Subject: VTOL drone for line inspection

Hello,

We inspect power lines and pipelines and build our own field equipment. We need a lift-plus-cruise VTOL drone: a battery-electric fixed-wing aircraft that rises from a clearing on lift rotors and flies the line with a separate propeller. We plan to build 60 a year.

The span is 3.8 m and the supply 44.4 V, to suit our sites and chargers. It carries 2.5 kg of payload in a box 120 mm long, 100 wide and 80 high. Our mapping camera, 0.42 kg and looking straight down, always stays aboard as well. Take-off mass may reach 30 kg. We want an hour of cruise near 22 m/s on one charge, with a minute of hover at each end. The wing must take 4 g, and the aircraft must survive touching down on one side first at 1.2 m/s.

Crews of two travel by van. Taken apart, the body may be 2.3 m long and everything else 1.7 m. They must be able to change batteries without disturbing the payload or losing screws in the grass, to make the aircraft electrically dead from outside, and to replace a damaged part with hand tools. If the main supply fails in the air, the controls must work for five more minutes. It flies between 0 and 40 °C, also in light rain.

Parts and labour should stay under €15,000 an aircraft, and tooling for the whole design under €25,000.

Our workshop mills, turns, routes, prints, forms sheet, laser-cuts, welds and paints. Nearby suppliers do castings, mouldings, composites, tube work, heat treatment, extrusions and circuit boards.

Regards,
Head of field equipment

The designer's answer:

**What the flight asks**

I start with mass, because hover pays for all of it. My estimate is 22 kg for the aircraft with its camera, 0.9 kg of wiring and 2.5 kg of payload: 25.4 kg. I size the lift drives for 26.4 kg, which leaves a kilogram for growth.

Four lift rotors are the fewest that steer in a hover without tilting anything. Eight would give some cover for a failed motor. But each extra motor, controller and propeller weighs about 0.46 kg, so four more take 1.9 kg before any mounts, most of a payload. I stay with four, but losing one in the hover loses the aircraft, and that hazard stays open. Nobody may be under it then, nor in a transition while the rotors still carry it. So before the first flight the autopilot must be set to keep both over ground cleared of people, the crew included. Its extent has to be worked out from height, speed, wind and drift, and may rule out the smallest clearings. I need the sizes of yours to settle this.

They sit at the ends of two booms, 661 mm out from the middle and 510 mm fore and aft. Propellers of 470 mm then clear the wing's trailing edge by about 100 mm in plan. At 97 N each, the four give 388 N: 1.5 times the weight at 26.4 kg, and still 1.3 times at the permitted 30 kg. A front rotor needs about 1.7 N m in the hover and 2.4 N m at full thrust. The motor gives 1.8 N m rated and 2.5 N m at peak. That is close, so hovering is limited to two minutes at a time. Both torques needed are estimates: a bench run at 40 °C must show that the motor bears them.

Two 6S packs of 30 Ah in series give 44.4 V and 1,332 Wh. Hover takes about 125 A, so two minutes cost 185 Wh. The rest allows 1.1 kW for an hour. The pusher is rated 3 N m at 6,500 rpm, or 2 kW.

**Balance decides the body**

The pusher sits at the tail, so the packs go in the nose, 422 mm ahead of the rotors' centre. The payload lies under the wing, 110 mm ahead of that centre. I estimate the balance without it at 23 mm ahead, so taking it out moves this by only 2.5 × (110 − 23) / 25.4 = 9 mm. A payload in the nose would be easier to reach, but the trim would change with every job.

The packs stand one on the other under a hatch of their own, with two captive coin-slot screws. The payload has a separate cover. Four guides with flared tops lead the packs in, foam takes up their tolerance, and two straps hold them down.

**A wing that fits the van**

A half wing in one piece would be 1.89 m long with its spar stub, over the 1.7 m limit. I split it at the boom, where a strong section is needed anyway. The outer panel's spar slides 250 mm into the inner one, which makes that panel 1.47 m long.

At 4 g an outer panel lifts 290 N. This acts 1,116 mm outside the fuselage's spar box: 324 N m. The main spar, 24.9 mm outside and 21 inside, has a section modulus of 749 mm³, so it sees 430 MPa. The inner panel's lift adds about 50 N m, and the weight of wing and boom takes off rather more. The outer spar at the seam sees 290 × 0.534 / 403 mm³ = 384 MPa. Both are bought carbon tubes, ground to slide.

The spar has only 88 mm of seat in the box, so 324 N m becomes at least 3.7 kN at each end of it. The box's solid middle, 30 × 31 mm, sees about 324,000 / 4,800 = 67 MPa, more than printed nylon bears. I mill it from 7075, and its two bores set the dihedral.

The booms are 20 × 16 mm carbon tube. A rear rotor at full thrust puts 97 × 0.385 = 37 N m into one at the pylon, or 81 MPa. At the openings where the controller's leads come up, the weaker section sees about 100 MPa. Each boom is laid into its pylon from below and clamped by a cap, so a crew can change it whole, wired on the bench.

**Skins without expensive moulds**

Laminated shells would be lighter. They would also need moulds for the body, each wing panel and the tail, with hand work in every one for each aircraft. That does not suit the tooling limit, and 30 kg leaves room for something heavier.

So the fuselage is two vacuum-formed polycarbonate halves. They need draft: the flat top and belly lean 1.5° from the seam. Laser-cut plywood bulkheads, side plates and trays carry the loads inside.

The wing has 1.5 mm birch plywood skins with the grain at 45°, which is stiffest in torsion. Plywood bends one way only, so the surfaces run in straight lines along the span. The nose is too tight a bend for it, and a formed cuff closes it.

End ribs, pylons, rims and brackets have awkward shapes in small numbers. I print them in nylon powder and drill their spar seats to size. Injection moulds for them would use up the tooling money.

**Control surfaces**

Each surface is one 0.8 mm ABS sheet, bent hot and cemented at its trailing edge. It turns on a 2 mm stainless wire. ABS grows with heat: 230 mm from the aileron's middle lug, 40 K gives 230 × 40 × 0.00009 = 0.8 mm. The middle notch therefore locates the surface, and the others leave 1.4 mm on each side of their lugs. I estimate 0.6 N m at full throw and 35 m/s; the servos give 1 N m continuously and 2 N m at peak.

**Touching down on one foot**

I design the front legs for 1.5 m/s. I estimate 1,400 N on one foot, 266 mm outside the clamp: 372 N m. A 16 × 2 mm tube has a modulus of 275 mm³, so it sees 1,350 MPa. 42CrMo4 at 48 HRC yields near 1,480. At the required 1.2 m/s the force falls to 1,120 N and the stress to 1,080 MPa. A foot that drags fore or aft with 0.4 of its load adds bending and twist: about 1,240 MPa at 1.2 m/s, but 1,560 at 1.5, over yield. A foot that slides sideways toward the other one is worse off: about 1,580 MPa even at 1.2 m/s. So the tube needs a thicker wall before release: 3 mm brings this to about 1,420 MPa, with the higher force that a stiffer leg draws. 7075 yields near 500 and would need 2.7 times the modulus. In the same proportions that is a tube of 22 × 2.8 mm, about a quarter stiffer, which draws a higher force. The steel tube is leg and spring in one, with no damper. A tail skid is the third leg.

**Wires and supply**

Lift power runs ahead of the main spar, down the pylon and inside the boom; servo leads run behind the spar. Keyed plugs part them at the wing's roots, the pylons, the outer panels and the tail. An arming plug in the right flank breaks the main supply. The autopilot switches the backup battery on only while armed and for its check before take-off, so once it is disarmed, pulling the plug leaves nothing running. Pulled while still armed, as after a crash, the plug alone would leave the backup feeding autopilot and servos. So a sealed push-button in the right flank, under the wing, breaks the backup's switching line. A plug lost in flight still leaves the controls working, and the autopilot will not arm with the button off.

**Putting it together**

The plywood frame is bonded first, then fitted with spar box, boards and avionics while it is open. The two halves close over it. Nose, legs and pusher follow, then inner panels, outer panels, tail and the wired booms. Propellers and arming plug come last. In service the wing's root is locked by two screws under the top cover, and each outer panel and tail panel by one.

**Check against the brief**

- Span: met, 3.80 m. Supply: met, 44.4 V. The packs are 22.2 V each; please tell me whether your chargers take them singly or in series.
- Payload: 2.5 kg is in the mass and the loads. Room met for the box of 120 × 100 × 80 mm: 130 mm long, 120 between the leads, about 90 high. The camera has its own window.
- Take-off mass: met on the estimate, 25.4 kg of 30. That is over 25 kg, where many countries' rules get stricter; 2 kg of payload makes it 24.9 kg, too close to call before the first aircraft is weighed.
- An hour of cruise: to be tested. I expect about 70 minutes.
- 4 g: to be tested by a proof load, watching the spar's seat in the box first.
- Landing at 1.2 m/s: met on the estimate for a foot that doesn't slide, missed for one that slides toward the other. The bow needs the 3 mm wall, then a drop test. At 1.5 m/s the margin on yield is only a tenth, and a dragging foot uses it up.
- Transport: met. The body with its pusher is 2.02 m of 2.3, and the longest other item, a boom with propellers, 1.49 m of 1.7.
- Battery change: met; payload and cover stay put, and the screws are captive.
- Dead from outside: met. After disarming, pulling the plug is enough; while still armed, it takes the plug and the backup's push-button.
- Repair with hand tools: met for booms, wing panels, tail and legs; missed for the fuselage's halves and frame, which are bonded. Before release I need your answer: would a spare body, bonded and fitted out, do as the part to replace, at the price of keeping one in store?
- Five minutes on backup: to be tested. Its 9.6 Wh allow 115 W.
- 0 to 40 °C: the surfaces have room to grow; electronics to be tested. Over 40 K the polycarbonate shell grows about 2 mm more than the plywood frame bonded into it, and the stress in those bonds has to be worked out.
- Light rain: to be tested. The hull is drained, not sealed.
- Cost and tooling: not costed. Before release, parts and labour must be added up against €15,000 and tools against €25,000. Formed shells, laser-cut plywood, printed nylon and bought tubes serve them.

Flutter is a further limit. I estimate it above 50 m/s and keep the aircraft below 35.

design.py (build123d, millimetres) builds the pieces and their assembly, and ends with product, the parts list, where each made piece names the folder of its shop programs. Part 1 of 4:

FILE: design.py
"""Lift-plus-cruise VTOL drone, 3.8 m span. x runs out along the left wing, y aft, z up."""

import math
from bisect import bisect
from functools import cache
from typing import NamedTuple

from build123d import *


LEFT, RIGHT = 1, -1
UPPER, LOWER = 1, -1
BOND, BUTT = 0.05, 0.09  # glue line, and what each half of the fuselage leaves for it at the seam
SEAM = 0.5  # gap between parts that come apart


# ---- Fuselage: z from its axis
class Opening(NamedTuple):
    ys: tuple
    half: float
    r: float


AXIS_HEIGHT = 420
HULL = [  # y, half width, top, belly, fullness (2 is round)
    (-825, 58, 58, 58, 2), (-785, 60, 60, 59.5, 2), (-700, 68, 69, 63, 2.1), (-600, 76, 79, 71, 2.3),
    (-450, 100, 98, 91, 2.9), (-300, 119, 109, 102, 3.8), (-150, 124, 110, 107, 4.2), (0, 124, 110, 107, 4.3),
    (150, 124, 109, 104, 4.5), (300, 124, 107, 102, 4.6), (450, 119, 104, 97, 3.9), (600, 102, 93, 85, 3.1),
    (750, 84, 75, 72, 2.6), (900, 78, 67, 67, 2.3), (1000, 71, 62, 62, 2.1), (1080, 56, 56, 56, 2), (1110, 49, 49, 49, 2)]
HULL_WALL = 1.5
HULL_DRAFT = 1.5  # the flat top and belly lean from the seam
NOSE_JOINT, TAIL_END = -805, 1087
NOSE_R, NOSE_CENTRE, NOSE_SPIGOT = 58, -814, 14
NOSE_SCREW_Y, NOSE_SCREW_TURN = -798, -55
VENT_D, VENT_YS, VENT_TURN = 4.5, (-640, -613, -586, -559), 47
INLET_D, INLET_Y, INLET_TURN = 14, -515, -72  # cooling air
DRAIN_D, DRAIN_AT = 10, (17, 170)  # drains, which also let the buzzer be heard
BILGE_D, BILGE_GAP, BILGE_SKID_X = 6, 6, 30  # the other bays' drains, so far from the frame that dams each; one pair lies beside the skid's block
FLANK_SCREW_Y, FLANK_SCREW_TURN = 290, 28
COVER, BATTERY_HATCH = Opening((-212, 320), 68, 40), Opening((-540, -236), 66, 25)  # over payload and avionics, and over the packs
COVER_GAP, HATCH_SCREW_AT, CAPTIVE = 0.3, (40, -247), (4, 8, 10, 1.5)  # two captive screws shut the hatch: thread, length, head across and high
COVER_SCREW_X, COVER_SCREW_YS = 57, (-38, 107, 229, 281)
RIM_THICK, RIM_IN, RIM_OUT, RIM_SPLIT = 2.5, 6, 8, -48
GASKET, GASKET_IN = (3, 1.5), 0.6  # foam tape under the edges of cover and hatch
SPINES = {COVER: (-105, (-130,)), BATTERY_HATCH: (-262, (-440, -345))}  # y of the end of the spine that holds each down, and of its ribs
STRIP_WIDE, STRIP_THICK = 20, 1  # strips that lap the halves' seam inside
LINING = HULL_WALL + BOND + STRIP_THICK  # depth under the skin of the strips' inner face and of the gasket's bed
DISC_Y, DISC_D, DISC_TOP, DISC_SCREW_R, DISC_LEAD_Y = -58, 76, 119, 31, -72
PITOT_Y, PITOT_Z, PITOT_D, PITOT_X = -362, 20, 4, -123
ARMING_Y, ARMING_Z, ARMING_D, ARMING_X = -232, 53, 20, -123
ARMING_BODY, ARMING_POLE, ARMING_BASE = (34, 20), 8, (-10, -2)  # the plug's base, which holds its link, lies sunk in the flank
ARMING_LONG, ARMING_FLANGE, ARMING_FLANGE_ZS, ARMING_SCREW = 34, (56, 26), (-21, -18), 23  # the socket behind it
SWITCH_X, SWITCH_Y, SWITCH_Z, SWITCH_D, SWITCH_LONG = -124, 155, 20, 12, 22  # the backup's push-button, where the flank is flat

# ---- Frame inside the fuselage
PLY, THIN_PLY, BOLT_HOLE = 4, 3, 3.4
BULKHEADS = {"Nose": -536, "Front": -424, "Spar": -23, "Rear spar": 80, "Rear": 345, "Skid": 600}  # front faces
LINTELS = {"Front": 140, "Spar": 45, "Rear spar": 45, "Rear": 70}  # top of the opening; the front one is open to the hatch
NOSE_BULKHEAD_TOP = 54
BAY_HALF, SILL_Z, PLATE_ZS, KEEL_TOP = 78, -62, (-68, 10), -52
FLOOR_Z = SILL_Z + PLY
BOX_HALF, BOX_WIDE, BOX_ZS, BOX_FLANGE, BOX_FOOT = 100, 30, (69.5, 100.5), 6, 51
BOX_SCREW_XS, BOX_SCREW_Z, BORE_END, LOCK_X = (-80, -30, 30, 80), 59, 10, 40
DOWEL_XS, DOWEL_D, DOWEL_LONG, DOWEL_SEAT, REAR_FLOAT = (-55, 55), 4, 10, 6, 0.5  # dowels set the spar box and the rear block; the rear spars float fore and aft
PACK, PACK_Y, BAY_Y = (98, 210, 60), -422, -110  # two 6S 30 Ah packs, one on the other; they set the balance point, and the payload lies close to it
PACK_PAD, PACK_PAD_X = (30, 200, 3), 29  # foam between the packs, which leaves them room to swell
PACK_HANDLE = (22, 100, 2.2)  # webbing, lying flat
PACK_PLUG, POLE_X, POLE_D, POLE_LONG = (28, 14, 28), 7, 8, 13
STACK_HIGH, PACK_END = 2 * PACK[2] + PACK_PAD[2], PACK_Y + PACK[1] / 2
BAY_PAD, BAY_PAD_Z = (20, 70, 5), 48  # foam on all four sides takes packs 4 wider or longer; the bay is open above
GUIDE_YS, GUIDE, GUIDE_WALL, GUIDE_FLARE = (PACK_Y - 37, PACK_Y + 37), (10, 24, 96), 3, 4  # the packs are lowered between four guides
STOP, STOP_WALL, STOP_FOOT, STOP_SCREW_AT, STOP_TRAVEL = (80, 34, 92), 3, 4, (26, 18), 8  # the stop behind them is set once, in its slots, and stays
STOP_Y = PACK_END + BAY_PAD[2]
STRAP_YS, STRAP_WIDE, STRAP_THICK = (PACK_Y - 70, PACK_Y + 70), 20, 1.5  # two straps pull them down
BOARD_THICK, POST_HIGH = 2, 8
POWER_BOARD, POWER_Y, POWER_HOLES = (116, 70), -226, (106, 60)
CARRIER_BOARD, CARRIER_Y, CARRIER_HOLES = (96, 90), 140, (86, 80)
POWER_PORTS = {"plus": (-38, -23), "minus": (-12, -23), "front left": (38, 8), "rear left": (38, 18), "front right": (-38, 8), "rear right": (-38, 18),
               "cruise plus": (23, 25), "cruise minus": (9, 25), "regulator": (-7, 28), "servo regulator": (-21, 28), "sense": (26, -28)}
TERMINAL_ROWS, TERMINAL_PITCH, TERMINAL_HOLE = 6, 2.54, 1.5  # the pins of the battery's press-fit terminals
CARRIER_PORTS = {"left wing": (27, -37), "right wing": (-27, -37), "sense": (6, -39), "airspeed": (-6, -39), "satellite": (41, -15), "compass": (41, 0), "radio": (41, 14),
                 "cruise": (41, 28), "left ruddervator": (30, 38), "servo supply": (15, 38), "backup": (3, 38), "5 V": (-7, 39), "computer": (-16, 39),
                 "right ruddervator": (-30, 38), "autopilot": (-32, 0), "backup switch": (-41, 15)}
CAMERA_X, CAMERA_Y, CAMERA_HOLES, LENS_D, WINDOW_D = 24, 22.5, (50, 64), 40, 24
UNITS = {"Computer": (-29, 250, (60, 90, 28)), "Radio": (39, 228, (30, 50, 14)), "Regulator": (39, 290, (34, 34, 16))}  # x, y, size
EAR, EAR_THICK = 9, 2
CRUISE_ESC, CRUISE_ESC_Y, CRUISE_ESC_Z = (34, 80, 18), 245, -12
AIRSPEED, AIRSPEED_Y = (20, 18, 9), -340
FUSE, FUSE_Y = (26, 54, 22), -250
SERVO_REGULATOR, BACKUP = (26, 80, 15), (34, 72, 17)  # they face the cruise controller and the fuse
COMPASS, COMPASS_Y, SHELF_ZS = (22, 14, 5), -799, (-44, -41.5)  # in the nose cap, far from all heavy current
AERIAL, AERIAL_X = (12, 110, 1), -98


# ---- Undercarriage
class Clamp(NamedTuple):
    size: tuple  # along the tube, across it, and the cap's thickness
    holes: tuple
    screw: float  # length of its four M5


# A landing at 1.5 m/s, three times the autopilot's rate, puts 1120 N on each foot, or 1400 N on one at any bank: 1350 MPa in the bow, which yields at 1480.
# That is 430 N m of roll in its clamp and 2.6 kN a screw; a drag of 0.4 is 275 N m about the tube, 4.2 kN a screw and 95 MPa under the pins' ends.
LEG_D, BOW_WALL, SKID_WALL, LEG_BEND_R = 16, 2, 1.2, 48
BOW_Y, BOW_Z, TRACK, LEG_ANGLE, FOOT_LONG = -296, 306, 616, 60, 12
SKID_Y, SKID_Z, SKID_RISE, SKID_SEAT, SKID_ANGLE, SKID_FOOT_LONG, SKID_REACH = 500, 314, 3, 40, 33, 20, 100  # two clamps, SKID_REACH apart
BOW_CLAMP, SKID_CLAMP, CAP_GAP = Clamp((84, 46, 14), (68, 32), 45), Clamp((56, 40, 11.5), (38, 28), 35), 0.3
BOW_SADDLE, BOW_FLOOR, BOW_PLATE, BOW_BLOCK_YS, BLOCK_WALL = 9.5, 21, 4, (-42, 54), 3  # the bow's screws pass saddle, belly and block, into nuts on a plate
PIN_D, PIN_LONG, PIN_X = 6, 35, 8  # cross pins, in the middle of the clamp and on the tube's neutral axis


# ---- Wing and tail: x along the span from the root seam, z from the flat underside or the middle plane
class Panel(NamedTuple):
    span: float
    nose: tuple  # y of the leading edge at root and tip
    hinge: tuple  # y of the hinge line at root and tip
    hinge_z: float
    parting: float  # z of the leading edge
    rise: float  # of the upper surface, from the parting to the rear edge
    crown: tuple  # fullness of the upper surface (fore, aft) at root and tip
    flat: bool  # underside flat; else the mirror of the upper surface
    wall: float
    lap: tuple  # where the skins begin and where the cuff over them ends, as s of the ordinates
    tilt: float  # of the control surface's underside


WING = Panel(1774, (-160, -124), (139, 62), 10, 7, 6.5, ((68, 65), (42, 42)), True, 1.5, (0.18, 0.31), 0)
TAIL = Panel(526, (822, 877), (980, 974), 3.6, 0, 6.75, ((27, 22), (19, 16)), False, 0.8, (0.2, 0.38), 5.65)
CUFF_THICK, CUFF_TILT = 0.7, 5  # the wing's cuff is drawn off its tool tilted, so that both flanks have draft
WING_ROOT, DIHEDRAL, INCIDENCE = (126, -0.5, 487.5), 1, 1.6
TAIL_ROOT, TAIL_ANGLE = 82, 30
PYLON_XS = (515, 555)
INNER, OUTER = (0, PYLON_XS[0]), (PYLON_XS[1] + SEAM, WING.span)
PLUG, LOCK_PLUG = 14, 24  # how far the end ribs reach into the skins
INNER_RIBS, OUTER_RIBS, TAIL_RIBS = (170, 380), (690, 860, 1010, 1200, 1400, 1590), (180, 368)
CRADLE_RIBS = (52, 77)  # under both ends of the ruddervator servo's cradle: 1.1 MPa in their bonds with the servo stalled
SPAR_Y, SPAR_Z, SPAR_DROOP, REAR_Y, REAR_Z = -38, 17.5, 0.15, 70, 11.8
SPAR_D, SPAR_BORE, REAR_D, REAR_BORE, SLIDE = 25, 21, 12, 10, 0.1
SPAR_START, ENGAGE, PIN_ENGAGE, SPAR_PLUG = -114, 250, 80, 24
POWER_DUCT_Y, POWER_DUCT_D, SERVO_DUCT_Y, SERVO_DUCT_D, DUCT_Z = -80, 18, -10, 8, 16
OUTER_SPAR_END, OUTER_SPAR_BORE, TIP_SPAR_BORE, TIP_LAP, TIP_WALL = OUTER_RIBS[3] + 5, 18, 16, 100, 3  # the tip spar is bonded into the outer spar and ends in the tip rib
WEB_THICK, SLOT_PLAY, WEB_LEAD_X = 1.5, 0.15, 250
SHEAR_WEBS = {  # y, from x, to x; they stay the skins, and their slots set the ribs
    "Inner front": (-62, PLUG, INNER[1] - PLUG), "Inner middle": (-2, PLUG, INNER[1] - PLUG), "Inner rear": (82, PLUG, INNER[1] - PLUG),
    "Outer front": (-54, OUTER[0] + LOCK_PLUG, OUTER[1] - PLUG), "Outer middle": (16, OUTER[0] + LOCK_PLUG, OUTER_RIBS[1] + 10)}
TONGUE_Y, TONGUE, TONGUE_Z, LOCK_KEY_D = 24, (20, 22, 10), 9, 7  # outer panel's lock
TIP_HOLES = ((-82, 15), (18, 12))
TAIL_SPAR_Y, TAIL_SPAR_START, TAIL_LOCK_X, TAIL_LOCK_ZS, TAIL_KEY_D = 912, -67, 42, (6, 42), 6.5
TAIL_STUB_R, TAIL_WINDOW_GAP = 2.2, 0.3
YOKE_YS = (TAIL_SPAR_Y - 10, TAIL_SPAR_Y + 10)  # the yoke's ring inside the skin
TAIL_LEAD_X, TAIL_LEAD_Y, TAIL_LEAD_Z = 78, 885, 14
TAIL_PIN_Y, TAIL_PIN_D, TAIL_PIN_XS = 842, 4, (-11, 13)  # keeps the panel from turning on its spar
TAIL_RING, TAIL_SCREW_Y, TAIL_SCREW_TURNS = 18, 1078, (48, -48)  # the ring and the lower screws


class Connector(NamedTuple):
    d: float
    socket: float  # long
    plug: float  # long, outside the socket
    nose: float  # of the plug; its flat must enter before the pins touch
    pins: tuple  # diameter, circle, count


SERVO_LINK = Connector(10, 14, 8, 8, ((1, 4, 3),))  # at the outer panels and the tail
ROOT_SERVO_LINK = Connector(12, 12, 14, 8, ((1, 5.4, 6),))  # at the wing's root
ROOT_POWER_LINK = Connector(22, 12, 18, 9, ((3.5, 12, 4), (1, 4, 4)))  # there and in the pylon
ROOT_LINKS = {POWER_DUCT_Y: ROOT_POWER_LINK, SERVO_DUCT_Y: ROOT_SERVO_LINK}

# ---- Control surfaces: x along the hinge, y aft and z up from it
SURFACE_CHORD, SURFACE_DEEP, SURFACE_NOSE, SURFACE_EDGE, SURFACE_BEVEL, SURFACE_WALL = 58, 10, 2.8, 1.2, 3.2, 0.8
SURFACE_LAP, SURFACE_BEND = 7, 1.5  # the skin's two edges are cemented over this width; the inner radius of its small bends
SKIN_END, END_GAP = -3.4, 2.5
SURFACE_CAP, CAP_SPIGOT = 10, 6  # a cap ends each surface; its spigot is bonded into the skin
KNUCKLE, KNUCKLE_END, KNUCKLE_BORE = 2, 30, 2.1  # ribs on both sides of each lug and horn, which carry the wire
WIRE_D, WIRE_BORE, WIRE_BEARING = 2, 2.3, 14  # hinge wire, and the length of its drilled bearings
KEEPER_D, KEEPER_LONG = 3, 8  # set screws that shut the wire in; they form their thread in its bore
KEEPER_PLAY, BLIND_PLAY = 0.75, 0.3  # the wire's end play, to a set screw and to the floor of a blind bearing
LUG_THICK, LUG_TAB, NOTCH_END, NOTCH_R, HORN_END = 3, (-12, -6), 5, 1.55, 21
NOTCH, FREE_NOTCH = 4, 5.8  # the middle lug sets the surface; over 40 K it grows 0.8 at the other lugs and 1.7 at its ends
ARM, ROD, EYE, BALL_D, BALL_WIDE = 22, 80, 4, 4, 4.4  # servo arm and horn; the rod, its eyes and their balls
ROD_X = (LUG_THICK + BALL_WIDE) / 2
SERVO_THICK, SERVO_XS, SERVO_ZS, SERVO_EAR_XS, SERVO_HOLES = 15, (-35, -5), (-9, 27), (-13, -11), (-12.5, 30.5)  # a 15 mm wing servo
HATCH, HATCH_AT, HATCH_HOLES, HATCH_THICK, FRAME_THICK = (65, 58), (-15.5, -9), (55, 45), 1.5, 3  # servo cover, from the servo's arm


class Control(NamedTuple):
    panel: Panel
    ends: tuple
    lugs: tuple
    horn: float
    servo_z: float
    wire: tuple
    shut: tuple  # the wire's ends that have a set screw: 0 inner, 1 outer
    throw: tuple  # degrees, trailing edge up

    @property
    def skin(self):
        """x of the skin's ends, between the caps."""
        return self.ends[0] + SURFACE_CAP, self.ends[1] - SURFACE_CAP

    @property
    def keepers(self):
        """x of each set screw's outer end."""
        return [self.wire[k] + (2 * k - 1) * (KEEPER_PLAY + KEEPER_LONG) for k in self.shut]


CONTROLS = {
    "flap": Control(WING, (58, 452), (240,), 330, -1, (9, 472), (0,), (-30, 0)),
    "aileron": Control(WING, (714, 1676), (990, 1220, 1450), 950, -1, (694, 1766), (1,), (-20, 20)),
    "ruddervator": Control(TAIL, (2, 526), (30, 265, 495), 85, -24, (12, 516), (0, 1), (-25, 25))}

# ---- Booms and drives: from the boom's axis
BOOM_X, BOOM_Z, BOOM_D, BOOM_BORE, ROTOR_Y = 661, 450, 20, 16, 510
PYLON_WIDE, PYLON_YS, CLAMP_Z, CLAMP_WIDE = 27, (-136, 125), -17, 10
PYLON_EAR, PYLON_EAR_X, PYLON_EAR_YS, PYLON_EAR_ZS = 12, 16, (-40, 105), (-7, 12)  # a cap, screwed on from below, holds the boom
BOOM_PLUG_Z, PLUG_ROOM, PLUG_ROOM_Y = 32, (22, 80, 44), -88  # the boom's plug, and room for two fingers round it
BOOM_PIN_Y, BOOM_PIN, BOOM_PIN_Z = 29, (4, 10), 7.5  # a pin in the pylon enters the boom's crown and sets it
MOUNT_WIDE, MOUNT_LONG, MOUNT_ZS, MOUNT_WINDOW, MOUNT_SEAT = 42, 56, (-21, 20), (38, 31), 24
MOUNT_SLIT, PINCH_Y, PINCH_Z, PINCH_X, MOON_R = 3, -23.5, -15.5, 9, 9  # slit and pinch screw
ESC_Y, ESC, ESC_HOLES, SADDLE_LONG, SADDLE_ZS, SADDLE_WIDE = 380, (35, 74, 12), (28, 60), 90, (-13, 18), (22, 40)
MOUNT_CORNER, MOON_Z, MOON_CORNER = 5.3, 1, 1.6
LEAD_SLOT, LEAD_Y, LEAD_D, KEY_D, PINCH_THREAD = 10, -13, 10.5, 7.5, 12
LEAD_BUSH, GROMMET = (0.4, 6), (0.8, 5)  # wall and length; they line the holes that the motors' leads pass
MOUNT_SCREW_Y, CROSS_HOLE = 9, 3.1  # a cross screw sets each mount on the boom
TAB_Y, WELL, WELL_SLOT = 39.5, (22, 8), (14, 10)  # the controller's solder tabs, and the way up to them through saddle and boom


class Motor(NamedTuple):
    d: float
    high: float
    base: float
    rim: float  # height of the base's rim that shows under the bell
    stack: tuple  # z of the stator's laminations, 0.2 electrical steel
    teeth: tuple  # width, depth of the tip, opening between tips
    ring: float  # wall of the bell's steel behind the magnets
    magnet: tuple  # thick, wide; N42SH arcs
    bolts: float  # circle of the four M4 in its base
    bearing: tuple  # bore, outside, width
    screw: float  # the four that hold the propeller
    circle: float
    hub: tuple  # propeller's hub: across, high
    outlet: tuple  # the notch in its base for the leads: angle, from radius, width
    stations: int  # of the blade's loft
    blade: tuple  # radius, chord, thickness, pitch angle


AIR_GAP = 0.3
LIFT = Motor(57, 32, 5, 2.5, (7.5, 25.5), (4.5, 1, 3), 2.2, (1, 8), 30, (6, 13, 5), 3, 15, (22, 6), (-90, 10, 10), 16,
             ((7.5, 12, 4.5, 0), (28, 19, 4.5, 8), (55, 37, 4, 20), (90, 51, 3.5, 15), (130, 48, 3, 10.5), (175, 36, 2, 8), (210, 22, 1.5, 6.5), (235, 6, 1, 6)))
CRUISE = Motor(80, 41, 7, 0, (11, 31), (6, 1.5, 4), 3, (1.2, 11), 40, (10, 19, 5), 4, 24, (36, 14), (22.5, 27, 15), 10,
               ((11, 20, 11, 0), (42, 27, 9, 8), (70, 45, 9, 24), (110, 62, 7, 21), (155, 67, 5, 15), (200, 57, 4, 12), (245, 39, 2.5, 10), (286, 10, 1.5, 8)))
PROP_PLATE, FIREWALL, FIREWALL_D, FIREWALL_SCREW_R = 2, 3, 107, 46
ROTORS = {  # side, end, sense seen from above (1 anticlockwise), angle of the blades; two of each hand, so that their torques cancel
    "front left": (LEFT, -1, -1, 34), "front right": (RIGHT, -1, 1, 34),
    "rear left": (LEFT, 1, 1, 34), "rear right": (RIGHT, 1, -1, 3)}
PUSHER_ANGLE = 3


# ---- Frames
def aim(point, way):
    """A place whose z points that way."""
    return Location(Plane(origin=point, z_dir=way))


def twin(place):
    """The same place on the right side, for a mirrored piece or one that is symmetric in x."""
    p = Plane(place)
    flip = lambda v: Vector(-v.X, v.Y, v.Z)
    return Location(Plane(origin=flip(p.origin), x_dir=-flip(p.x_dir), z_dir=flip(p.z_dir)))


def pair(*places):
    return [*places, *map(twin, places)]


def across(*places):
    """Left and right places of a piece that is symmetric in y."""
    return [*places, *(p.mirror(Plane.YZ) for p in places)]


def corners(size, x=0, y=0):
    return [(x + i * size[0] / 2, y + j * size[1] / 2) for i, j in ((-1, -1), (1, -1), (1, 1), (-1, 1))]


def on_circle(d, start=45, count=4):
    return [(d / 2 * math.cos(a), d / 2 * math.sin(a)) for a in (math.radians(start + 360 * k / count) for k in range(count))]


FUSELAGE = Pos(0, 0, AXIS_HEIGHT)
WING_AT = Pos(*WING_ROOT) * Rot(0, -DIHEDRAL, 0) * Rot(-INCIDENCE, 0, 0)
TAIL_AT = FUSELAGE * Rot(0, -TAIL_ANGLE, 0) * Pos(TAIL_ROOT, 0, 0)
ROOT = {WING: WING_AT, TAIL: TAIL_AT}
WING_IN_HULL, TAIL_IN_HULL = FUSELAGE.inverse() * WING_AT, FUSELAGE.inverse() * TAIL_AT
SPANWISE, AFTWARD, DOWNWARD = Rot(0, 90, 0), Rot(-90, 0, 0), Rot(180, 0, 0)  # turn z into x, y and -z
MAIN_SPAR = Pos(0, SPAR_Y, SPAR_Z) * Rot(0, SPAR_DROOP, 0) * SPANWISE
REAR_SPAR = Pos(0, REAR_Y, REAR_Z) * Rot(0, SPAR_DROOP, 0) * SPANWISE
TAIL_SPAR = Pos(0, TAIL_SPAR_Y, 0) * SPANWISE
TAIL_PIN = Pos(0, TAIL_PIN_Y, 0) * SPANWISE
LOCK_ALONG = LOCK_X - (WING_AT * MAIN_SPAR).position.X + 0.1
BOOM_AT = Pos(BOOM_X, 0, BOOM_Z)
BOW_AT = Pos(0, BOW_Y, BOW_Z)
SKID_AT = Pos(0, SKID_Y, SKID_Z) * Rot(SKID_RISE, 0, 0) * Rot(0, 0, 90)
SKID_FRONT = Pos(-SKID_REACH, 0, 0)
SKID_CLAMPS = [SKID_AT * SKID_FRONT, SKID_AT]  # the first has the cross pins
BOW_SCREWS, SKID_SCREWS = ([at * Pos(x, y, 0) for at in places for x, y in corners(clamp.holes)] for places, clamp in (([BOW_AT], BOW_CLAMP), (SKID_CLAMPS, SKID_CLAMP)))
LEG_PINS = [Pos(s * PIN_X, 0, 0) * AFTWARD for s in (-1, 1)]
TAIL_SOCKET_IN_HULL = Pos(TAIL_LEAD_X, TAIL_LEAD_Y, TAIL_LEAD_Z) * SPANWISE
PITOT_IN_HULL = Pos(PITOT_X, PITOT_Y, PITOT_Z) * Rot(0, -90, 0)
ARMING_IN_HULL = Pos(ARMING_X, ARMING_Y, ARMING_Z) * Rot(0, -90, 0)
FIREWALL_AT = Pos(0, TAIL_END + 0.2, 0) * AFTWARD
LEG_LONG = BOW_Z / math.sin(math.radians(LEG_ANGLE)) - LEG_BEND_R * math.tan(math.radians(LEG_ANGLE / 2)) - FOOT_LONG
BOW_HALF = TRACK / 2 - BOW_Z / math.tan(math.radians(LEG_ANGLE)) - LEG_BEND_R * math.tan(math.radians(LEG_ANGLE / 2))


def hinge_of(panel):
    sweep = math.degrees(math.atan2(panel.hinge[1] - panel.hinge[0], panel.span))
    return Pos(0, panel.hinge[0], panel.hinge_z) * Rot(0, 0, sweep)


def servo_of(control):
    """Where the servo's arm turns, from the hinge."""
    return Pos(control.horn, -math.sqrt(ROD**2 - control.servo_z**2), control.servo_z)


def leg_end(straight, angle, long):
    """The end of a tube that runs along x, bends down and runs on; z points on along it."""
    return Pos(straight, 0, -LEG_BEND_R) * Rot(0, angle, 0) * Pos(long, 0, LEG_BEND_R) * SPANWISE


SKID_SLOPE = SKID_ANGLE - SKID_RISE
SKID_LONG = (SKID_AT * leg_end(SKID_SEAT, SKID_ANGLE, 0)).position.Z / math.sin(math.radians(SKID_SLOPE)) - SKID_FOOT_LONG


# ---- Features that many pieces share
CUT, KEEP = Mode.SUBTRACT, Mode.INTERSECT


def block(xs, ys, zs, mode=Mode.ADD, at=Location()):
    with Locations(at * Pos(min(xs), min(ys), min(zs))):
        Box(abs(xs[1] - xs[0]), abs(ys[1] - ys[0]), abs(zs[1] - zs[0]), align=Align.MIN, mode=mode)


def boss(places, d, zs, mode=Mode.ADD):
    """A cylinder on the z axis of each place."""
    with Locations(*[(p if isinstance(p, Location) else Pos(*p)) * Pos(0, 0, sum(zs) / 2) for p in places]):
        Cylinder(d / 2, abs(zs[1] - zs[0]), mode=mode)


def bore(places, d, zs):
    boss(places, d, zs, CUT)


def lead_in(places, d, z, deep=0.5):
    """A chamfer on the mouth, at z, of a bore that opens toward each place's +z."""
    with Locations(*[p * Pos(0, 0, z - deep / 2) for p in places]):
        Cone(d / 2 - deep, d / 2 + 2 * deep, 3 * deep, mode=CUT)


def drill(holes):
    """Holes of several sizes at once: place, diameter, extent."""
    add([place * Pos(0, 0, zs[0]) * Solid.make_cylinder(d / 2, zs[1] - zs[0]) for place, d, zs in holes], mode=CUT)


def handed(hand):
    """Turns the left piece that is being built into the right one."""
    if hand == RIGHT:
        mirror(about=Plane.YZ, mode=Mode.REPLACE)


def either_hand(make_left):
    """Makes a function of the left piece give the right one too, as its mirror image."""
    make_left = cache(make_left)

    def make(hand):
        with BuildPart() as piece:
            add(make_left())
            handed(hand)
        return piece.part

    return make


def lines(*points):
    return Wire.make_polygon(points, close=False).edges()


# ---- The fuselage's lines
def faired(rows, at):
    """The row at that place, on curves through the rows that never overshoot them."""
    steps = [b[0] - a[0] for a, b in zip(rows, rows[1:])]
    rates = [[(v - u) / h for u, v in zip(a, b)] for a, b, h in zip(rows, rows[1:], steps)]
    slopes = [rates[0], *([2 * p * q / (p + q) if p * q > 0 else 0 for p, q in zip(a, b)] for a, b in zip(rates, rates[1:])), rates[-1]]
    k = min(max(bisect([r[0] for r in rows], at) - 1, 0), len(steps) - 1)
    h, t = steps[k], (at - rows[k][0]) / steps[k]
    return [(1 + 2 * t) * (1 - t) ** 2 * a + t * (1 - t) ** 2 * h * p + t * t * (3 - 2 * t) * b + t * t * (t - 1) * h * q
            for a, b, p, q in zip(rows[k], rows[k + 1], slopes[k], slopes[k + 1])][1:]


def hull_row(y):
    return faired(HULL, y)


@cache
def hull_curve(y, inset, hand=LEFT):
    """One side's outline at y, from keel to crown."""
    half, top, belly, n = hull_row(y)
    lean = math.tan(math.radians(HULL_DRAFT)) * min(1, (n - 2) / 0.3)

    def point(turn):
        c, s = abs(math.cos(turn)), math.sin(turn)
        r = (c**n + abs(s) ** n) ** (-1 / n)
        return Vector(hand * half * r * c, y, ((top if s > 0 else belly) - lean * half * r * c) * r * s)

    count, points = 20, []
    for k in range(count + 1):
        turn = math.pi * (k / count - 0.5)
        way = (point(turn + 1e-4) - point(turn - 1e-4)).normalized() if 0 < k < count else Vector(hand * (-1 if k else 1), 0, 0)
        points.append(point(turn) + Vector(-way.Z, 0, way.X) * (hand * inset))
    ways = [Vector(hand * s, 0, lean) * ((half - inset) * math.pi / count) for s in (1, -1)]
    return Edge.make_spline(points, ways, parameters=list(range(count + 1)), scale=False)


def hull_stations(count=48):
    return [HULL[0][0] + (HULL[-1][0] - HULL[0][0]) * k / count for k in range(count + 1)]


@cache
def hull(inset=0):
    return Solid.make_loft([Wire([hull_curve(y, inset), hull_curve(y, inset, RIGHT)]) for y in hull_stations()])


@cache
def half_hull(inset=0, skirt=0):
    """The left half; a skirt carries it on past the seam, with draft."""
    wires = []
    for y in hull_stations():
        curve = hull_curve(y, inset)
        keel, crown = curve @ 0, curve @ 1
        past = [crown + Vector(-skirt, 0, skirt / 16), keel + Vector(-skirt, 0, -skirt / 16)] if skirt else []
        wires.append(Wire([curve, *lines(crown, *past, keel)]))
    return Solid.make_loft(wires)


def on_hull(start, way, inset=0):
    """Where a ray from inside meets the skin; z points out of it."""
    hits = hull(inset).find_intersection_points(Axis(start, way))
    point, normal = max(hits, key=lambda hit: hit[0].dot(Vector(way)))
    return aim(point, normal * math.copysign(1, normal.dot(Vector(way))))


@cache
def round_hull(y, turn):
    """The skin at y, so many degrees above the left side's middle."""
    return on_hull((0, y, 0), (math.cos(math.radians(turn)), 0, math.sin(math.radians(turn))))


@cache
def on_top(x, y):
    return on_hull((x, y, 0), (0, 0, 1))


def shell_screws():
    return [round_hull(NOSE_SCREW_Y, NOSE_SCREW_TURN), round_hull(FLANK_SCREW_Y, FLANK_SCREW_TURN),
            *(round_hull(TAIL_SCREW_Y, turn) for turn in TAIL_SCREW_TURNS)]


def cover_screws():
    return pair(*(on_top(COVER_SCREW_X, y) for y in COVER_SCREW_YS))


def disc_screws():
    return [on_top(x, DISC_Y + y) for x, y in on_circle(2 * DISC_SCREW_R)]


def hatch_screws():
    return pair(on_top(*HATCH_SCREW_AT))


def cover_outline(opening, grow):
    with BuildSketch() as outline, Locations((0, sum(opening.ys) / 2)):
        RectangleRounded(2 * (opening.half + grow), opening.ys[1] - opening.ys[0] + 2 * grow, opening.r + grow)
    return outline.sketch


def arming_outline(grow):
    """Of the arming plug's base and of its socket."""
    with BuildSketch() as outline:
        SlotOverall(ARMING_BODY[0] + 2 * grow, ARMING_BODY[1] + 2 * grow, rotation=90)
    return outline.sketch


# ---- The wing's and tail's lines
def blend(ends, t):
    return ends[0] + (ends[1] - ends[0]) * t


def ordinate(panel, end, side, s):
    """The surface at root (0) or tip (1); s runs from 0 at the leading edge to 1 at the skin's rear edge."""
    u, (fore, aft) = s * s, panel.crown[end]
    y = panel.nose[end] + (panel.hinge[end] + SKIN_END - panel.nose[end]) * (u + 0.02 * s * (1 - s))
    if side == LOWER and panel.flat:
        return Vector(0, y, panel.parting * max(1 - 2 * s, 0) ** 3)
    return Vector(0, y, panel.parting + side * (u * panel.rise + s * (1 - u) * (fore * (1 - u) + aft * u)))


@cache
def foil(panel, x, side, inset=0, reach=1.02, start=0):
    """One surface's section at x, from the leading edge to a little past the rear edge, or from start to reach."""
    steps, points = [blend((start, reach), (k / 18) ** 1.3) for k in range(19)], []
    for s in steps:
        ends = []
        for end in (0, 1):
            way = (ordinate(panel, end, side, s + 1e-4) - ordinate(panel, end, side, s - 1e-4)).normalized()
            inward = Vector(0, way.Z, -way.Y) * side if s else Vector(0, 1, 0)
            ends.append(ordinate(panel, end, side, s) + inward * inset)
        points.append(blend(ends, x / panel.span) + Vector(x, 0, 0))
    return Edge.make_spline(points, parameters=steps)


def foil_wire(panel, x, inset):
    upper, lower = foil(panel, x, UPPER, inset), foil(panel, x, LOWER, inset)
    return Wire([upper, *lines(upper @ 1, lower @ 1), lower])


def rear_plane(panel, y=SKIN_END):
    return Plane(hinge_of(panel) * Pos(0, y, 0) * AFTWARD)


def panel_body(panel, xs, inset):
    return Solid.make_loft([foil_wire(panel, x, inset) for x in xs], ruled=True).split(rear_plane(panel), Keep.BOTTOM)


def plug_body(panel, xs):
    """What an end rib fills: the room between the skins, and ahead of them the room in the cuff."""
    ahead = [Vector(x, foil(panel, x, UPPER, 0, 1, panel.lap[0]).position_at(0).Y - 0.4, 0) for x in xs]
    return panel_body(panel, xs, panel.wall + BOND) + panel_body(panel, xs, 0).split(Plane(ahead[0], z_dir=Vector(0, 0, 1).cross(ahead[1] - ahead[0])), Keep.BOTTOM)


def height(panel, x, y, side):
    """z of the skin's inner face."""
    curve = foil(panel, x, side, panel.wall)
    points = [curve @ (k / 40) for k in range(41)]
    a, b = next((a, b) for a, b in zip(points, points[1:]) if b.Y >= y)
    return blend((a.Z, b.Z), (y - a.Y) / (b.Y - a.Y))


def rib_windows(panel, x, spans, margin=4.5):
    """Lightening holes between pairs of y, in the plane x = 0."""
    with BuildSketch(Plane.YZ) as windows:
        for y0, y1 in spans:
            Polygon(*[(y, height(panel, x, y, side) - side * margin) for y, side in ((y0, LOWER), (y1, LOWER), (y1, UPPER), (y0, UPPER))], align=None)
        fillet(windows.vertices(), 2)
    return windows.sketch


def stub_wire(panel, x, inset, edge_r):
    """The whole section at the root, with a round trailing edge, in the plane at x."""
    upper, lower = (foil(panel, 0, side, inset, 1) for side in (UPPER, LOWER))
    centre = (hinge_of(panel) * Rot(panel.tilt, 0, 0) * Pos(0, SURFACE_CHORD - edge_r, SURFACE_EDGE / 2 - SURFACE_DEEP)).position
    top, back, bottom = (Vector(0, centre.Y + y * (edge_r - inset), centre.Z + z * (edge_r - inset)) for y, z in ((0, 1), (1, 0), (0, -1)))
    return Pos(x, 0, 0) * Wire([upper, *lines(upper @ 1, top), Edge.make_three_point_arc(top, back, bottom), *lines(bottom, lower @ 1), lower])


def wing_stub(inset):
    """The wing's root on the fuselage: its edge is rounded, it flares into the flank below, and it has draft"""
    deep, draft, within, r, flare = 64, 1.2, 1.6, 4 - inset, 2
    edge = [stub_wire(WING, -SEAM - inset - r * (1 - math.cos(a)), within - r * math.sin(a), 4) for a in map(math.radians, (0, 35, 65))]
    skirt = Pos(0, 0, -flare) * stub_wire(WING, -9 - inset / 2, within - r - flare, 4)
    foot = Pos(0, 0, deep * math.tan(math.radians(DIHEDRAL)) - flare) * stub_wire(WING, -deep, within - r - flare - draft, 4)
    return WING_IN_HULL * Solid.make_loft([*edge, skirt, foot], ruled=True)


def tail_stub(inset, short=0, long=48):
    """The tail's root, which runs square through the shell."""
    return Solid.extrude(TAIL_IN_HULL * Face(stub_wire(TAIL, -SEAM - short, inset, TAIL_STUB_R)), (-long, 0, 0))


# ==== Fuselage
def drains():
    """The belly falls from both ends to the payload's bay: each bay drains at its lowest point, beside the keel strip"""
    fore = (BULKHEADS["Nose"], BULKHEADS["Front"], BOW_Y - BOW_CLAMP.size[1] / 2 - BLOCK_WALL)
    aft = (BULKHEADS["Skid"] + PLY, YOKE_YS[1])
    spots = [(DRAIN_AT[0], y) for y in (*(y - BILGE_GAP for y in fore), BAY_Y, *(y + BILGE_GAP for y in aft))]
    spots.append((BILGE_SKID_X, BULKHEADS["Rear"] + PLY + BILGE_GAP))
    return [(on_hull((*spot, 0), (0, 0, -1)), size) for spot, size in ((DRAIN_AT, DRAIN_D), *((spot, BILGE_D) for spot in spots))]


def shell_holes():
    """Holes that both halves have, drilled square to the skin or along their screws: place, diameter."""
    clamps = [FUSELAGE.inverse() * at * Pos(0, 0, LEG_D * 0.75) * DOWNWARD for at in BOW_SCREWS + SKID_SCREWS]
    return [*((p, 3.2) for p in shell_screws()), *((round_hull(y, VENT_TURN), VENT_D) for y in VENT_YS),
            (round_hull(INLET_Y, INLET_TURN), INLET_D), *drains(), *((p, 5.5) for p in clamps if p.position.X > 0)]


def root_holes(hand):
    """Holes across the half: y, z, diameter."""
    spars = [((WING_IN_HULL * at).position, d + 1.5) for at, d in ((MAIN_SPAR, SPAR_D), (REAR_SPAR, REAR_D))]
    ducts = [((WING_IN_HULL * Pos(0, y, DUCT_Z)).position, link.d + 2) for y, link in ROOT_LINKS.items()]
    own = [(PITOT_Y, PITOT_Z, PITOT_D + 0.1), (SWITCH_Y, SWITCH_Z, SWITCH_D + 0.1)] if hand == RIGHT else []
    return [*((p.Y, p.Z, d) for p, d in spars + ducts), (TAIL_LEAD_Y, TAIL_LEAD_Z, SERVO_LINK.d + 0.6), *own]


def camera_window():
    return on_hull((CAMERA_X, CAMERA_Y, 0), (0, 0, -1))


@cache
def shell_blank():
    """The left half as formed, with its wing root."""
    with BuildPart() as blank:
        add(half_hull())
        add(wing_stub(0))
        add(half_hull(HULL_WALL, 2), mode=CUT)
        add(wing_stub(HULL_WALL), mode=CUT)
        block((BUTT, 200), (NOSE_JOINT, TAIL_END), (-200, 200), KEEP)
        for opening in (COVER, BATTERY_HATCH):
            extrude(cover_outline(opening, 0), 200, mode=CUT)
        add(Pos(10, 0, 0) * tail_stub(-TAIL_WINDOW_GAP, long=60), mode=CUT)
        drill([(Pos(TAIL_LOCK_X, TAIL_SPAR_Y), TAIL_KEY_D, (0, 100)), *((place, d, (-8, 8)) for place, d in shell_holes())])
    return blank.part


def make_shell(hand):
    with BuildPart() as shell:
        add(shell_blank())
        drill([(Pos(0, y, z) * SPANWISE, d, (60 if y > BULKHEADS["Skid"] else 100, 140)) for y, z, d in root_holes(hand)])
        if hand == LEFT:
            bore([camera_window()], WINDOW_D, (-8, 8))
        handed(hand)
        if hand == RIGHT:
            extrude(ARMING_IN_HULL * arming_outline(COVER_GAP), 12, both=True, mode=CUT)
    return shell.part


STRIP_END = TAIL_END - TAIL_RING - 1
STRIPS = {"Keel": (LOWER, NOSE_JOINT + NOSE_SPIGOT + 1, STRIP_END), "Nose": (UPPER, NOSE_JOINT + NOSE_SPIGOT + 1, BATTERY_HATCH.ys[0] - RIM_OUT - 1),
          "Spine": (UPPER, COVER.ys[1] + RIM_OUT + 1, STRIP_END)}  # side, from y, to y


def make_strip(name):
    side, *ys = STRIPS[name]
    with BuildPart() as strip:
        block((-STRIP_WIDE / 2, STRIP_WIDE / 2), ys, (0, side * 200))
        add(hull(HULL_WALL + BOND), mode=KEEP)
        add(hull(LINING), mode=CUT)
    return strip.part


@cache
def strip_room():
    """What the frames leave free for the strips."""
    with BuildPart() as room:
        block((-STRIP_WIDE / 2 - 0.3, STRIP_WIDE / 2 + 0.3), (NOSE_JOINT, TAIL_END), (-200, 200))
        add(hull(LINING + BOND), mode=CUT)
    return room.part


def make_nose_cap():
    rim, wall = hull_row(NOSE_JOINT)[0], 1.6
    spigot, end = rim - HULL_WALL - 0.25, NOSE_JOINT - 0.15
    with BuildPart() as cap:
        with BuildSketch():
            with BuildLine():
                outer = CenterArc((0, NOSE_CENTRE), NOSE_R, -90, 87)
                inner = CenterArc((0, NOSE_CENTRE), NOSE_R - wall, -90, 87)
                Polyline(outer @ 1, (rim, end), (spigot, end), (spigot, end + NOSE_SPIGOT - 1), (spigot - 1, end + NOSE_SPIGOT),
                         (spigot - 5, end + NOSE_SPIGOT), (spigot - 5, end - 2), inner @ 1)
                Line(outer @ 0, inner @ 0)
            make_face()
        revolve(axis=Axis.Y)
        block((-33, 33), (COMPASS_Y - COMPASS[1] / 2, COMPASS_Y + COMPASS[1] / 2), SHELF_ZS)
        boss(pair(shell_screws()[0]), 9, (-10.5, -3))
        bore(pair(shell_screws()[0]), 2.3, (-11, 0))
    return cap.part


def cover_holes(opening):
    """For its own screws, and in the top cover for the antenna's screws and lead."""
    if opening is BATTERY_HATCH:
        return [(p, CAPTIVE[0] + 0.5) for p in hatch_screws()]
    return [*((p, 3.4) for p in cover_screws()), *((p, 2.5) for p in disc_screws()), (on_top(10, DISC_LEAD_Y), 8)]


def make_cover(opening):
    with BuildPart() as cover:
        extrude(cover_outline(opening, -COVER_GAP), 200)
        add(hull(), mode=KEEP)
        add(hull(HULL_WALL), mode=CUT)
        drill([(place, d, (-4, 4)) for place, d in cover_holes(opening)])
    return cover.part


def ledge(opening, screws, insert, deep):
    """What a cover lies on: a ring inside the skin, with the gasket's bed and a boss for each insert."""
    with BuildPart() as bed:
        extrude(cover_outline(opening, -COVER_GAP) - cover_outline(opening, -GASKET_IN - GASKET[0] - 0.2), 200)
        add(hull(LINING), mode=CUT)
    with BuildPart() as ring:
        extrude(cover_outline(opening, RIM_OUT) - cover_outline(opening, -RIM_IN), 200)
        add(hull(HULL_WALL + BOND + RIM_THICK), mode=CUT)
        boss(screws, 14, (-HULL_WALL - deep, 0))
        add(hull(HULL_WALL + BOND), mode=KEEP)
        add(bed.part, mode=CUT)
        bore(screws, insert, (-12, 0))
    return ring.part


@cache
def rim_ring():
    with BuildPart() as land:  # rises into the wing's root, so that it is bonded there too
        block((COVER.half + 0.5, COVER.half + RIM_OUT - 0.5), COVER.ys, (0, 200))
        add(wing_stub(HULL_WALL + BOND), mode=KEEP)
        add(hull(HULL_WALL + 1), mode=CUT)
    with BuildPart() as ring:
        add(ledge(COVER, cover_screws(), 4, 7))
        add([land.part, land.part.mirror(Plane.YZ)])
        block((-BOX_HALF, BOX_HALF), (SPAR_Y - BOX_WIDE / 2 - 1, SPAR_Y + BOX_WIDE / 2 + 1), (0, BOX_ZS[1] + 0.3), CUT)
    return ring.part


def make_rim(front):
    """The ledge that the top cover lies on, in two halves"""
    with BuildPart() as rim:
        add(rim_ring())
        split(bisect_by=Plane.XZ.offset(-RIM_SPLIT), keep=Keep.TOP if front else Keep.BOTTOM)
    return rim.part


def make_hatch_rim():
    """The packs pass through it with 11 to spare on each side"""
    with BuildPart() as rim:
        add(ledge(BATTERY_HATCH, hatch_screws(), CAPTIVE[0] + 1, 8))
    return rim.part


def make_gasket(opening):
    """Drawn at its free thickness: the cover squeezes it by 30%"""
    with BuildPart() as gasket:
        extrude(cover_outline(opening, -GASKET_IN) - cover_outline(opening, -GASKET_IN - GASKET[0]), 200)
        add(hull(LINING - GASKET[1]), mode=KEEP)
        add(hull(LINING), mode=CUT)
    return gasket.part


def make_cover_tongue(opening):
    """Hooks under the rim in front; its spine and ribs keep the cover on its gasket ahead of the screws"""
    edge, under, (end, ribs) = opening.ys[0] + RIM_IN + 1, HULL_WALL + BOND + RIM_THICK + 0.4, SPINES[opening]
    crown = lambda y: hull_row(y)[1]
    with BuildPart() as step:
        block((-20, 20), (edge - 20, edge), (0, 200))
        add(hull(under), mode=CUT)
    with BuildPart() as tongue:
        block((-15, 15), (edge - 6, edge + 20), (crown(edge) - 10, 200))
        with BuildSketch(Plane.YZ):
            Polygon((edge, crown(edge) - 10), (end, crown(end) - 16), (end, 200), (edge, 200), align=None)
        extrude(amount=1.5, both=True)
        for y in ribs:
            block((12 - opening.half, opening.half - 12), (y - 1, y + 1), (crown(y) - 14, 200))
        add(hull(HULL_WALL + BOND), mode=KEEP)
        add(step.part, mode=CUT)
    return tongue.part


def make_antenna_disc():
    with BuildPart() as disc:
        with Locations((0, DISC_Y, DISC_TOP - 7)):
            Cylinder(DISC_D / 2, 7, align=(Align.CENTER, Align.CENTER, Align.MIN))
        fillet(disc.edges().sort_by(Axis.Z)[-1], 3)
        boss([(0, DISC_Y)], DISC_D - 4, (100, DISC_TOP - 7))
        bore([(0, DISC_Y)], 2 * DISC_SCREW_R - 8, (100, DISC_TOP - 1.5))
        add(hull(-BOND), mode=CUT)
        bore(disc_screws(), 1.8, (-1, 6.5))
    return disc.part


def hull_section(y, inset):
    """The outline at y, laid in the plane y = 0."""
    return Pos(0, -y, 0) * (hull(inset) & Face.make_rect(400, 400, Plane.XZ.offset(-y))).faces()[0]

def make_bulkhead(name):
    y = BULKHEADS[name] + (PLY if BULKHEADS[name] > -100 else 0)
    with BuildPart() as bulkhead:
        extrude(hull_section(y, HULL_WALL + BOND), PLY, dir=(0, 1, 0))
        with BuildSketch(Plane.XZ) as notches:  # for the strips
            Rectangle(STRIP_WIDE + 0.6, 400)
            add(Plane.XZ.to_local_coords(hull_section(y, LINING + BOND)), mode=CUT)
        extrude(amount=-PLY, mode=CUT)
        with BuildSketch(Plane.XZ) as opening:
            if name in LINTELS:
                with Locations((0, (SILL_Z + LINTELS[name]) / 2)):
                    Rectangle(2 * BAY_HALF, LINTELS[name] - SILL_Z)
                fillet(opening.vertices().group_by(Axis.Y)[-1], 20)
            elif name == "Nose":  # stops the packs, and lets the air pass beside them
                with GridLocations(PACK[0] + 20, 0, 2, 1):
                    SlotOverall(50, 14, rotation=90)
                RectangleRounded(30, 70, 10)
                with Locations((0, NOSE_BULKHEAD_TOP)):
                    Rectangle(200, 100, align=(Align.CENTER, Align.MIN))
            else:
                half, top, _, _ = hull_row(y)
                with Locations((0, (top - 16 + KEEL_TOP) / 2)):
                    Ellipse(half - 16, (top - 16 - KEEL_TOP) / 2)
            if COVER.ys[0] < y < COVER.ys[1]:
                with Locations((0, BOX_ZS[1] - 2 + 20)):
                    Rectangle(2 * WING_ROOT[0], 40)
                with Locations(*[(x, BOX_SCREW_Z) for x in BOX_SCREW_XS]):
                    Circle(4.5 / 2)
                with Locations(*[(x, BOX_SCREW_Z) for x in DOWEL_XS]):
                    Circle(DOWEL_D / 2 + BOND)
        extrude(amount=-PLY, mode=CUT)
    return bulkhead.part


def ear_holes(size, x=0, y=0):
    return [(x, y + s * (size[1] + EAR) / 2) for s in (-1, 1)]


PLATE_SCREWS = [(y, CRUISE_ESC_Z) for size, at in ((CRUISE_ESC, CRUISE_ESC_Y), (AIRSPEED, AIRSPEED_Y), (FUSE, FUSE_Y), (BACKUP, FUSE_Y)) for _, y in ear_holes(size, 0, at)]


def make_side_plate():
    y0, y1, middle = BULKHEADS["Front"] - 5, BULKHEADS["Rear"] + PLY + 5, (SILL_Z + PLATE_ZS[1]) / 2
    with BuildPart() as plate:
        with BuildSketch(Plane.YZ):
            with Locations(((y0 + y1) / 2, sum(PLATE_ZS) / 2)):
                RectangleRounded(y1 - y0, PLATE_ZS[1] - PLATE_ZS[0], 2)
            with Locations(*[(BULKHEADS[name] + PLY / 2, SILL_Z - 10) for name in LINTELS]):
                Rectangle(PLY + 0.2, 20, mode=CUT)
            with Locations(*[(y, middle) for y in (-155, -70, 30, 135)]):
                RectangleRounded(64, 40, 12, mode=CUT)
            with Locations(*PLATE_SCREWS):
                Circle(BOLT_HOLE / 2, mode=CUT)
        extrude(amount=THIN_PLY / 2, both=True)
    return plate.part


def tray_outline(front, back):
    y0, y1 = BULKHEADS[front] + (0 if front == "Front" else PLY / 2 + 0.1), BULKHEADS[back] + (PLY if back == "Rear" else PLY / 2 - 0.1)
    with BuildSketch() as outline, Locations((0, (y0 + y1) / 2)):
        Rectangle(2 * (BAY_HALF - THIN_PLY - BOND), y1 - y0)
    return outline.sketch


POWER_POSTS, CARRIER_POSTS = corners(POWER_HOLES, 0, POWER_Y), corners(CARRIER_HOLES, 0, CARRIER_Y)
UNIT_SCREWS = [hole for x, y, size in UNITS.values() for hole in ear_holes(size, x, y)]
CAMERA_SCREWS = corners(CAMERA_HOLES, CAMERA_X, CAMERA_Y)
STRAP_X, GUIDE_X = (PACK[0] + STRAP_THICK) / 2, PACK[0] / 2 + BAY_PAD[2]
STOP_SCREWS = [(s * STOP_SCREW_AT[0], STOP_Y + STOP_SCREW_AT[1]) for s in (-1, 1)]


def make_battery_tray():
    """Carries the packs, behind them the power board, and under the wing the payload, whose straps pass its windows"""
    tongue = [(BAY_HALF - THIN_PLY - 1, BULKHEADS["Front"]), (68, STRAP_YS[0] + 10), (58, BULKHEADS["Nose"] + PLY + BOND)]
    with BuildPart() as tray:
        with BuildSketch():
            add(tray_outline("Front", "Spar"))
            Polygon(*[(-x, y) for x, y in tongue], *reversed(tongue), align=None)
            with Locations(*[(s * (STRAP_X + 1), y) for s in (-1, 1) for y in STRAP_YS]):
                Rectangle(STRAP_THICK + 2, STRAP_WIDE + 2, mode=CUT)
            with Locations(*[(s * (GUIDE_X + GUIDE_WALL / 2), y) for s in (-1, 1) for y in GUIDE_YS]):
                Rectangle(GUIDE_WALL + SLOT_PLAY, GUIDE[1] + SLOT_PLAY, mode=CUT)
            with Locations(*[(0, y) for y in GUIDE_YS]):
                RectangleRounded(56, 44, 10, mode=CUT)
            with Locations(*STOP_SCREWS):
                Circle(4.5 / 2, mode=CUT)
            with Locations((0, POWER_Y + 8)):
                RectangleRounded(70, 36, 10, mode=CUT)
            with Locations(*corners((60, 70), 0, BAY_Y)):
                RectangleRounded(40, 50, 10, mode=CUT)
            with Locations(*POWER_POSTS):
                Circle(2.5, mode=CUT)
        extrude(amount=PLY)
    return tray.part


def make_pack_guide():
    """Stands beside the packs, with its tab bonded through the tray; its top leans outward to lead them in"""
    foot, long, high = GUIDE
    knee = high - 3 * GUIDE_FLARE
    with BuildPart() as guide:
        with BuildSketch(Plane.XZ):
            Polygon((0, -PLY), (GUIDE_WALL, -PLY), (GUIDE_WALL, BOND), (GUIDE_WALL + foot, BOND), (GUIDE_WALL + foot, GUIDE_WALL), (GUIDE_WALL, GUIDE_WALL),
                    (GUIDE_WALL, knee), (GUIDE_WALL + GUIDE_FLARE, high), (GUIDE_FLARE, high), (0, knee), align=None)
        extrude(amount=long / 2, both=True)
        with BuildSketch(Plane.XZ):
            Polygon((GUIDE_WALL, GUIDE_WALL), (GUIDE_WALL + foot, GUIDE_WALL), (GUIDE_WALL + 1, knee), (GUIDE_WALL, knee), align=None)
        extrude(amount=GUIDE_WALL / 2, both=True)
    return guide.part


def make_pack_stop():
    """Holds both packs against the nose bulkhead; their plugs rise out of its slot"""
    wide, long, high = STOP
    with BuildPart() as stop:
        with BuildSketch(Plane.YZ):
            Polygon((0, 0), (long, 0), (long, STOP_FOOT), (STOP_WALL, high), (0, high), align=None)
        extrude(amount=wide / 2, both=True)
        block((STOP_WALL - wide / 2, wide / 2 - STOP_WALL), (STOP_WALL, long), (STOP_FOOT, high), CUT)
        with BuildSketch(Plane.XZ), Locations((0, (PACK[2] - PACK_PLUG[1]) / 2 - 6)):
            RectangleRounded(PACK_PLUG[0] + 8, high, 4, align=(Align.CENTER, Align.MIN))
        extrude(amount=-STOP_WALL, mode=CUT)
        with BuildSketch(), Locations(*[(x, y - STOP_Y) for x, y in STOP_SCREWS]):
            SlotCenterToCenter(STOP_TRAVEL, 4.5, rotation=90)
        extrude(amount=STOP_FOOT, mode=CUT)
    return stop.part


def make_payload_tray():
    with BuildPart() as tray:
        with BuildSketch():
            add(tray_outline("Spar", "Rear spar"))
            with Locations((CAMERA_X, CAMERA_Y)):
                Circle(LENS_D / 2 + 1, mode=CUT)
            with Locations((-40, CAMERA_Y + 10)):
                RectangleRounded(40, 64, 10, mode=CUT)
        extrude(amount=PLY)
        bore(CAMERA_SCREWS, BOLT_HOLE, (0, PLY))
    return tray.part


def make_avionics_tray():
    with BuildPart() as tray:
        with BuildSketch():
            add(tray_outline("Rear spar", "Rear"))
            with Locations((0, CARRIER_Y)):
                RectangleRounded(60, 80, 10, mode=CUT)
            with Locations(*CARRIER_POSTS):
                Circle(2.5, mode=CUT)
        extrude(amount=PLY)
        bore(UNIT_SCREWS, BOLT_HOLE, (0, PLY))
    return tray.part


def make_board_post():
    with BuildPart() as post:
        boss([(0, 0)], 8, (0, POST_HIGH))
        boss([(0, 0)], 4.7, (-PLY, 0))
        bore([(0, 0)], 2.3, (-PLY, POST_HIGH))
    return post.part


BOX_SCREWS = [Pos(x, BULKHEADS["Spar"], BOX_SCREW_Z) * AFTWARD for x in BOX_SCREW_XS]
BLOCK_SCREWS = [Pos(x, BULKHEADS["Rear spar"], BOX_SCREW_Z) * AFTWARD for x in BOX_SCREW_XS]
BOX_DOWELS, BLOCK_DOWELS = ([Pos(x, BULKHEADS[name], BOX_SCREW_Z) * AFTWARD for x in DOWEL_XS] for name in ("Spar", "Rear spar"))
REAR_SOCKETS = pair(*(WING_IN_HULL * Pos(0, s * REAR_FLOAT, 0) * REAR_SPAR for s in (-1, 1)))
BORE_START, BOX_MOUTH = BORE_END - WING_ROOT[0], BOX_HALF - (WING_AT * MAIN_SPAR).position.X


def make_spar_box():
    """Carries the wing's bending across the fuselage; its two bores set the dihedral"""
    back = BULKHEADS["Spar"]
    with BuildPart() as box:
        with BuildSketch(Plane.YZ):
            Polygon((back, BOX_FOOT), (back, BOX_ZS[1]), (back - BOX_WIDE, BOX_ZS[1]), (back - BOX_WIDE, BOX_ZS[0]),
                    (back - BOX_FLANGE, BOX_ZS[0]), (back - BOX_FLANGE, BOX_FOOT), align=None)
        extrude(amount=BOX_HALF, both=True)
        bore(pair(WING_IN_HULL * MAIN_SPAR), SPAR_D, (BORE_START, 0))
        lead_in(pair(WING_IN_HULL * MAIN_SPAR), SPAR_D, BOX_MOUTH)
        bore([(s * LOCK_X, SPAR_Y) for s in (-1, 1)], 4.5, (sum(BOX_ZS) / 2, BOX_ZS[1]))
        bore(BOX_SCREWS, 4, (-BOX_FLANGE, 0))
        bore(BOX_DOWELS, DOWEL_D, (-BOX_FLANGE, 0))
    return box.part


def make_spar_plug():
    """Bonded into the carbon spar, to take the lock screw"""
    with BuildPart() as plug:
        Cylinder(SPAR_BORE / 2 - BOND, SPAR_PLUG)
        chamfer(plug.edges().filter_by(GeomType.CIRCLE), 0.5)
        bore([SPANWISE], 4, (-SPAR_BORE, SPAR_BORE))
    return plug.part


def make_rear_spar_block():
    """Its oblong sockets set the wing's incidence and leave the spars' spacing free"""
    back, middle = BULKHEADS["Rear spar"], (WING_IN_HULL * REAR_SPAR).position.Z - 1
    with BuildPart() as socket:
        block((-BOX_HALF, BOX_HALF), (back - 20, back), (middle - 10, middle + 10))
        chamfer(socket.edges().filter_by(Axis.X).group_by(Axis.Y)[0], 5)
        block((-BOX_HALF + 12, BOX_HALF - 12), (back - 10, back), (BOX_FOOT, middle - 9))
        for place in REAR_SOCKETS:
            bore([place], REAR_D + 0.2, (BORE_START - 5, 0))
            lead_in([place], REAR_D + 0.2, BOX_MOUTH, 1)
        bore(BLOCK_SCREWS, 2.8, (-10, 0))
        bore(BLOCK_DOWELS, DOWEL_D + 2 * BOND, (-DOWEL_SEAT, 0))
    return socket.part


@either_hand
def make_flank_pad():
    """Takes the screw in the flank"""
    at = shell_screws()[1]
    with BuildPart() as pad:
        boss([at], 16, (-HULL_WALL - 9, 0))
        add(hull(HULL_WALL + BOND), mode=KEEP)
        bore([at], 2.3, (-12, 0))
    return pad.part


def make_pitot_pad():
    """Holds the probe inside the flank"""
    with BuildPart() as pad:
        boss([PITOT_IN_HULL], 16, (-20, 0))
        add(hull(HULL_WALL + BOND), mode=KEEP)
        bore([PITOT_IN_HULL], PITOT_D + 0.2, (-20, 0))
    return pad.part


ARMING_SCREWS = [Pos(0, s * ARMING_SCREW) for s in (-1, 1)]


def make_arming_pad():
    """Bonded inside the flank; the socket's flange is screwed to it"""
    with BuildPart() as pad:
        with BuildSketch(Plane(ARMING_IN_HULL * Pos(0, 0, ARMING_FLANGE_ZS[1]))):
            SlotOverall(ARMING_FLANGE[0] + 6, ARMING_FLANGE[1] + 4, rotation=90)
            add(arming_outline(COVER_GAP), mode=CUT)
            with Locations(*ARMING_SCREWS):
                Circle(2.3 / 2, mode=CUT)
        extrude(amount=20)
        add(hull(HULL_WALL + BOND), mode=KEEP)
    return pad.part
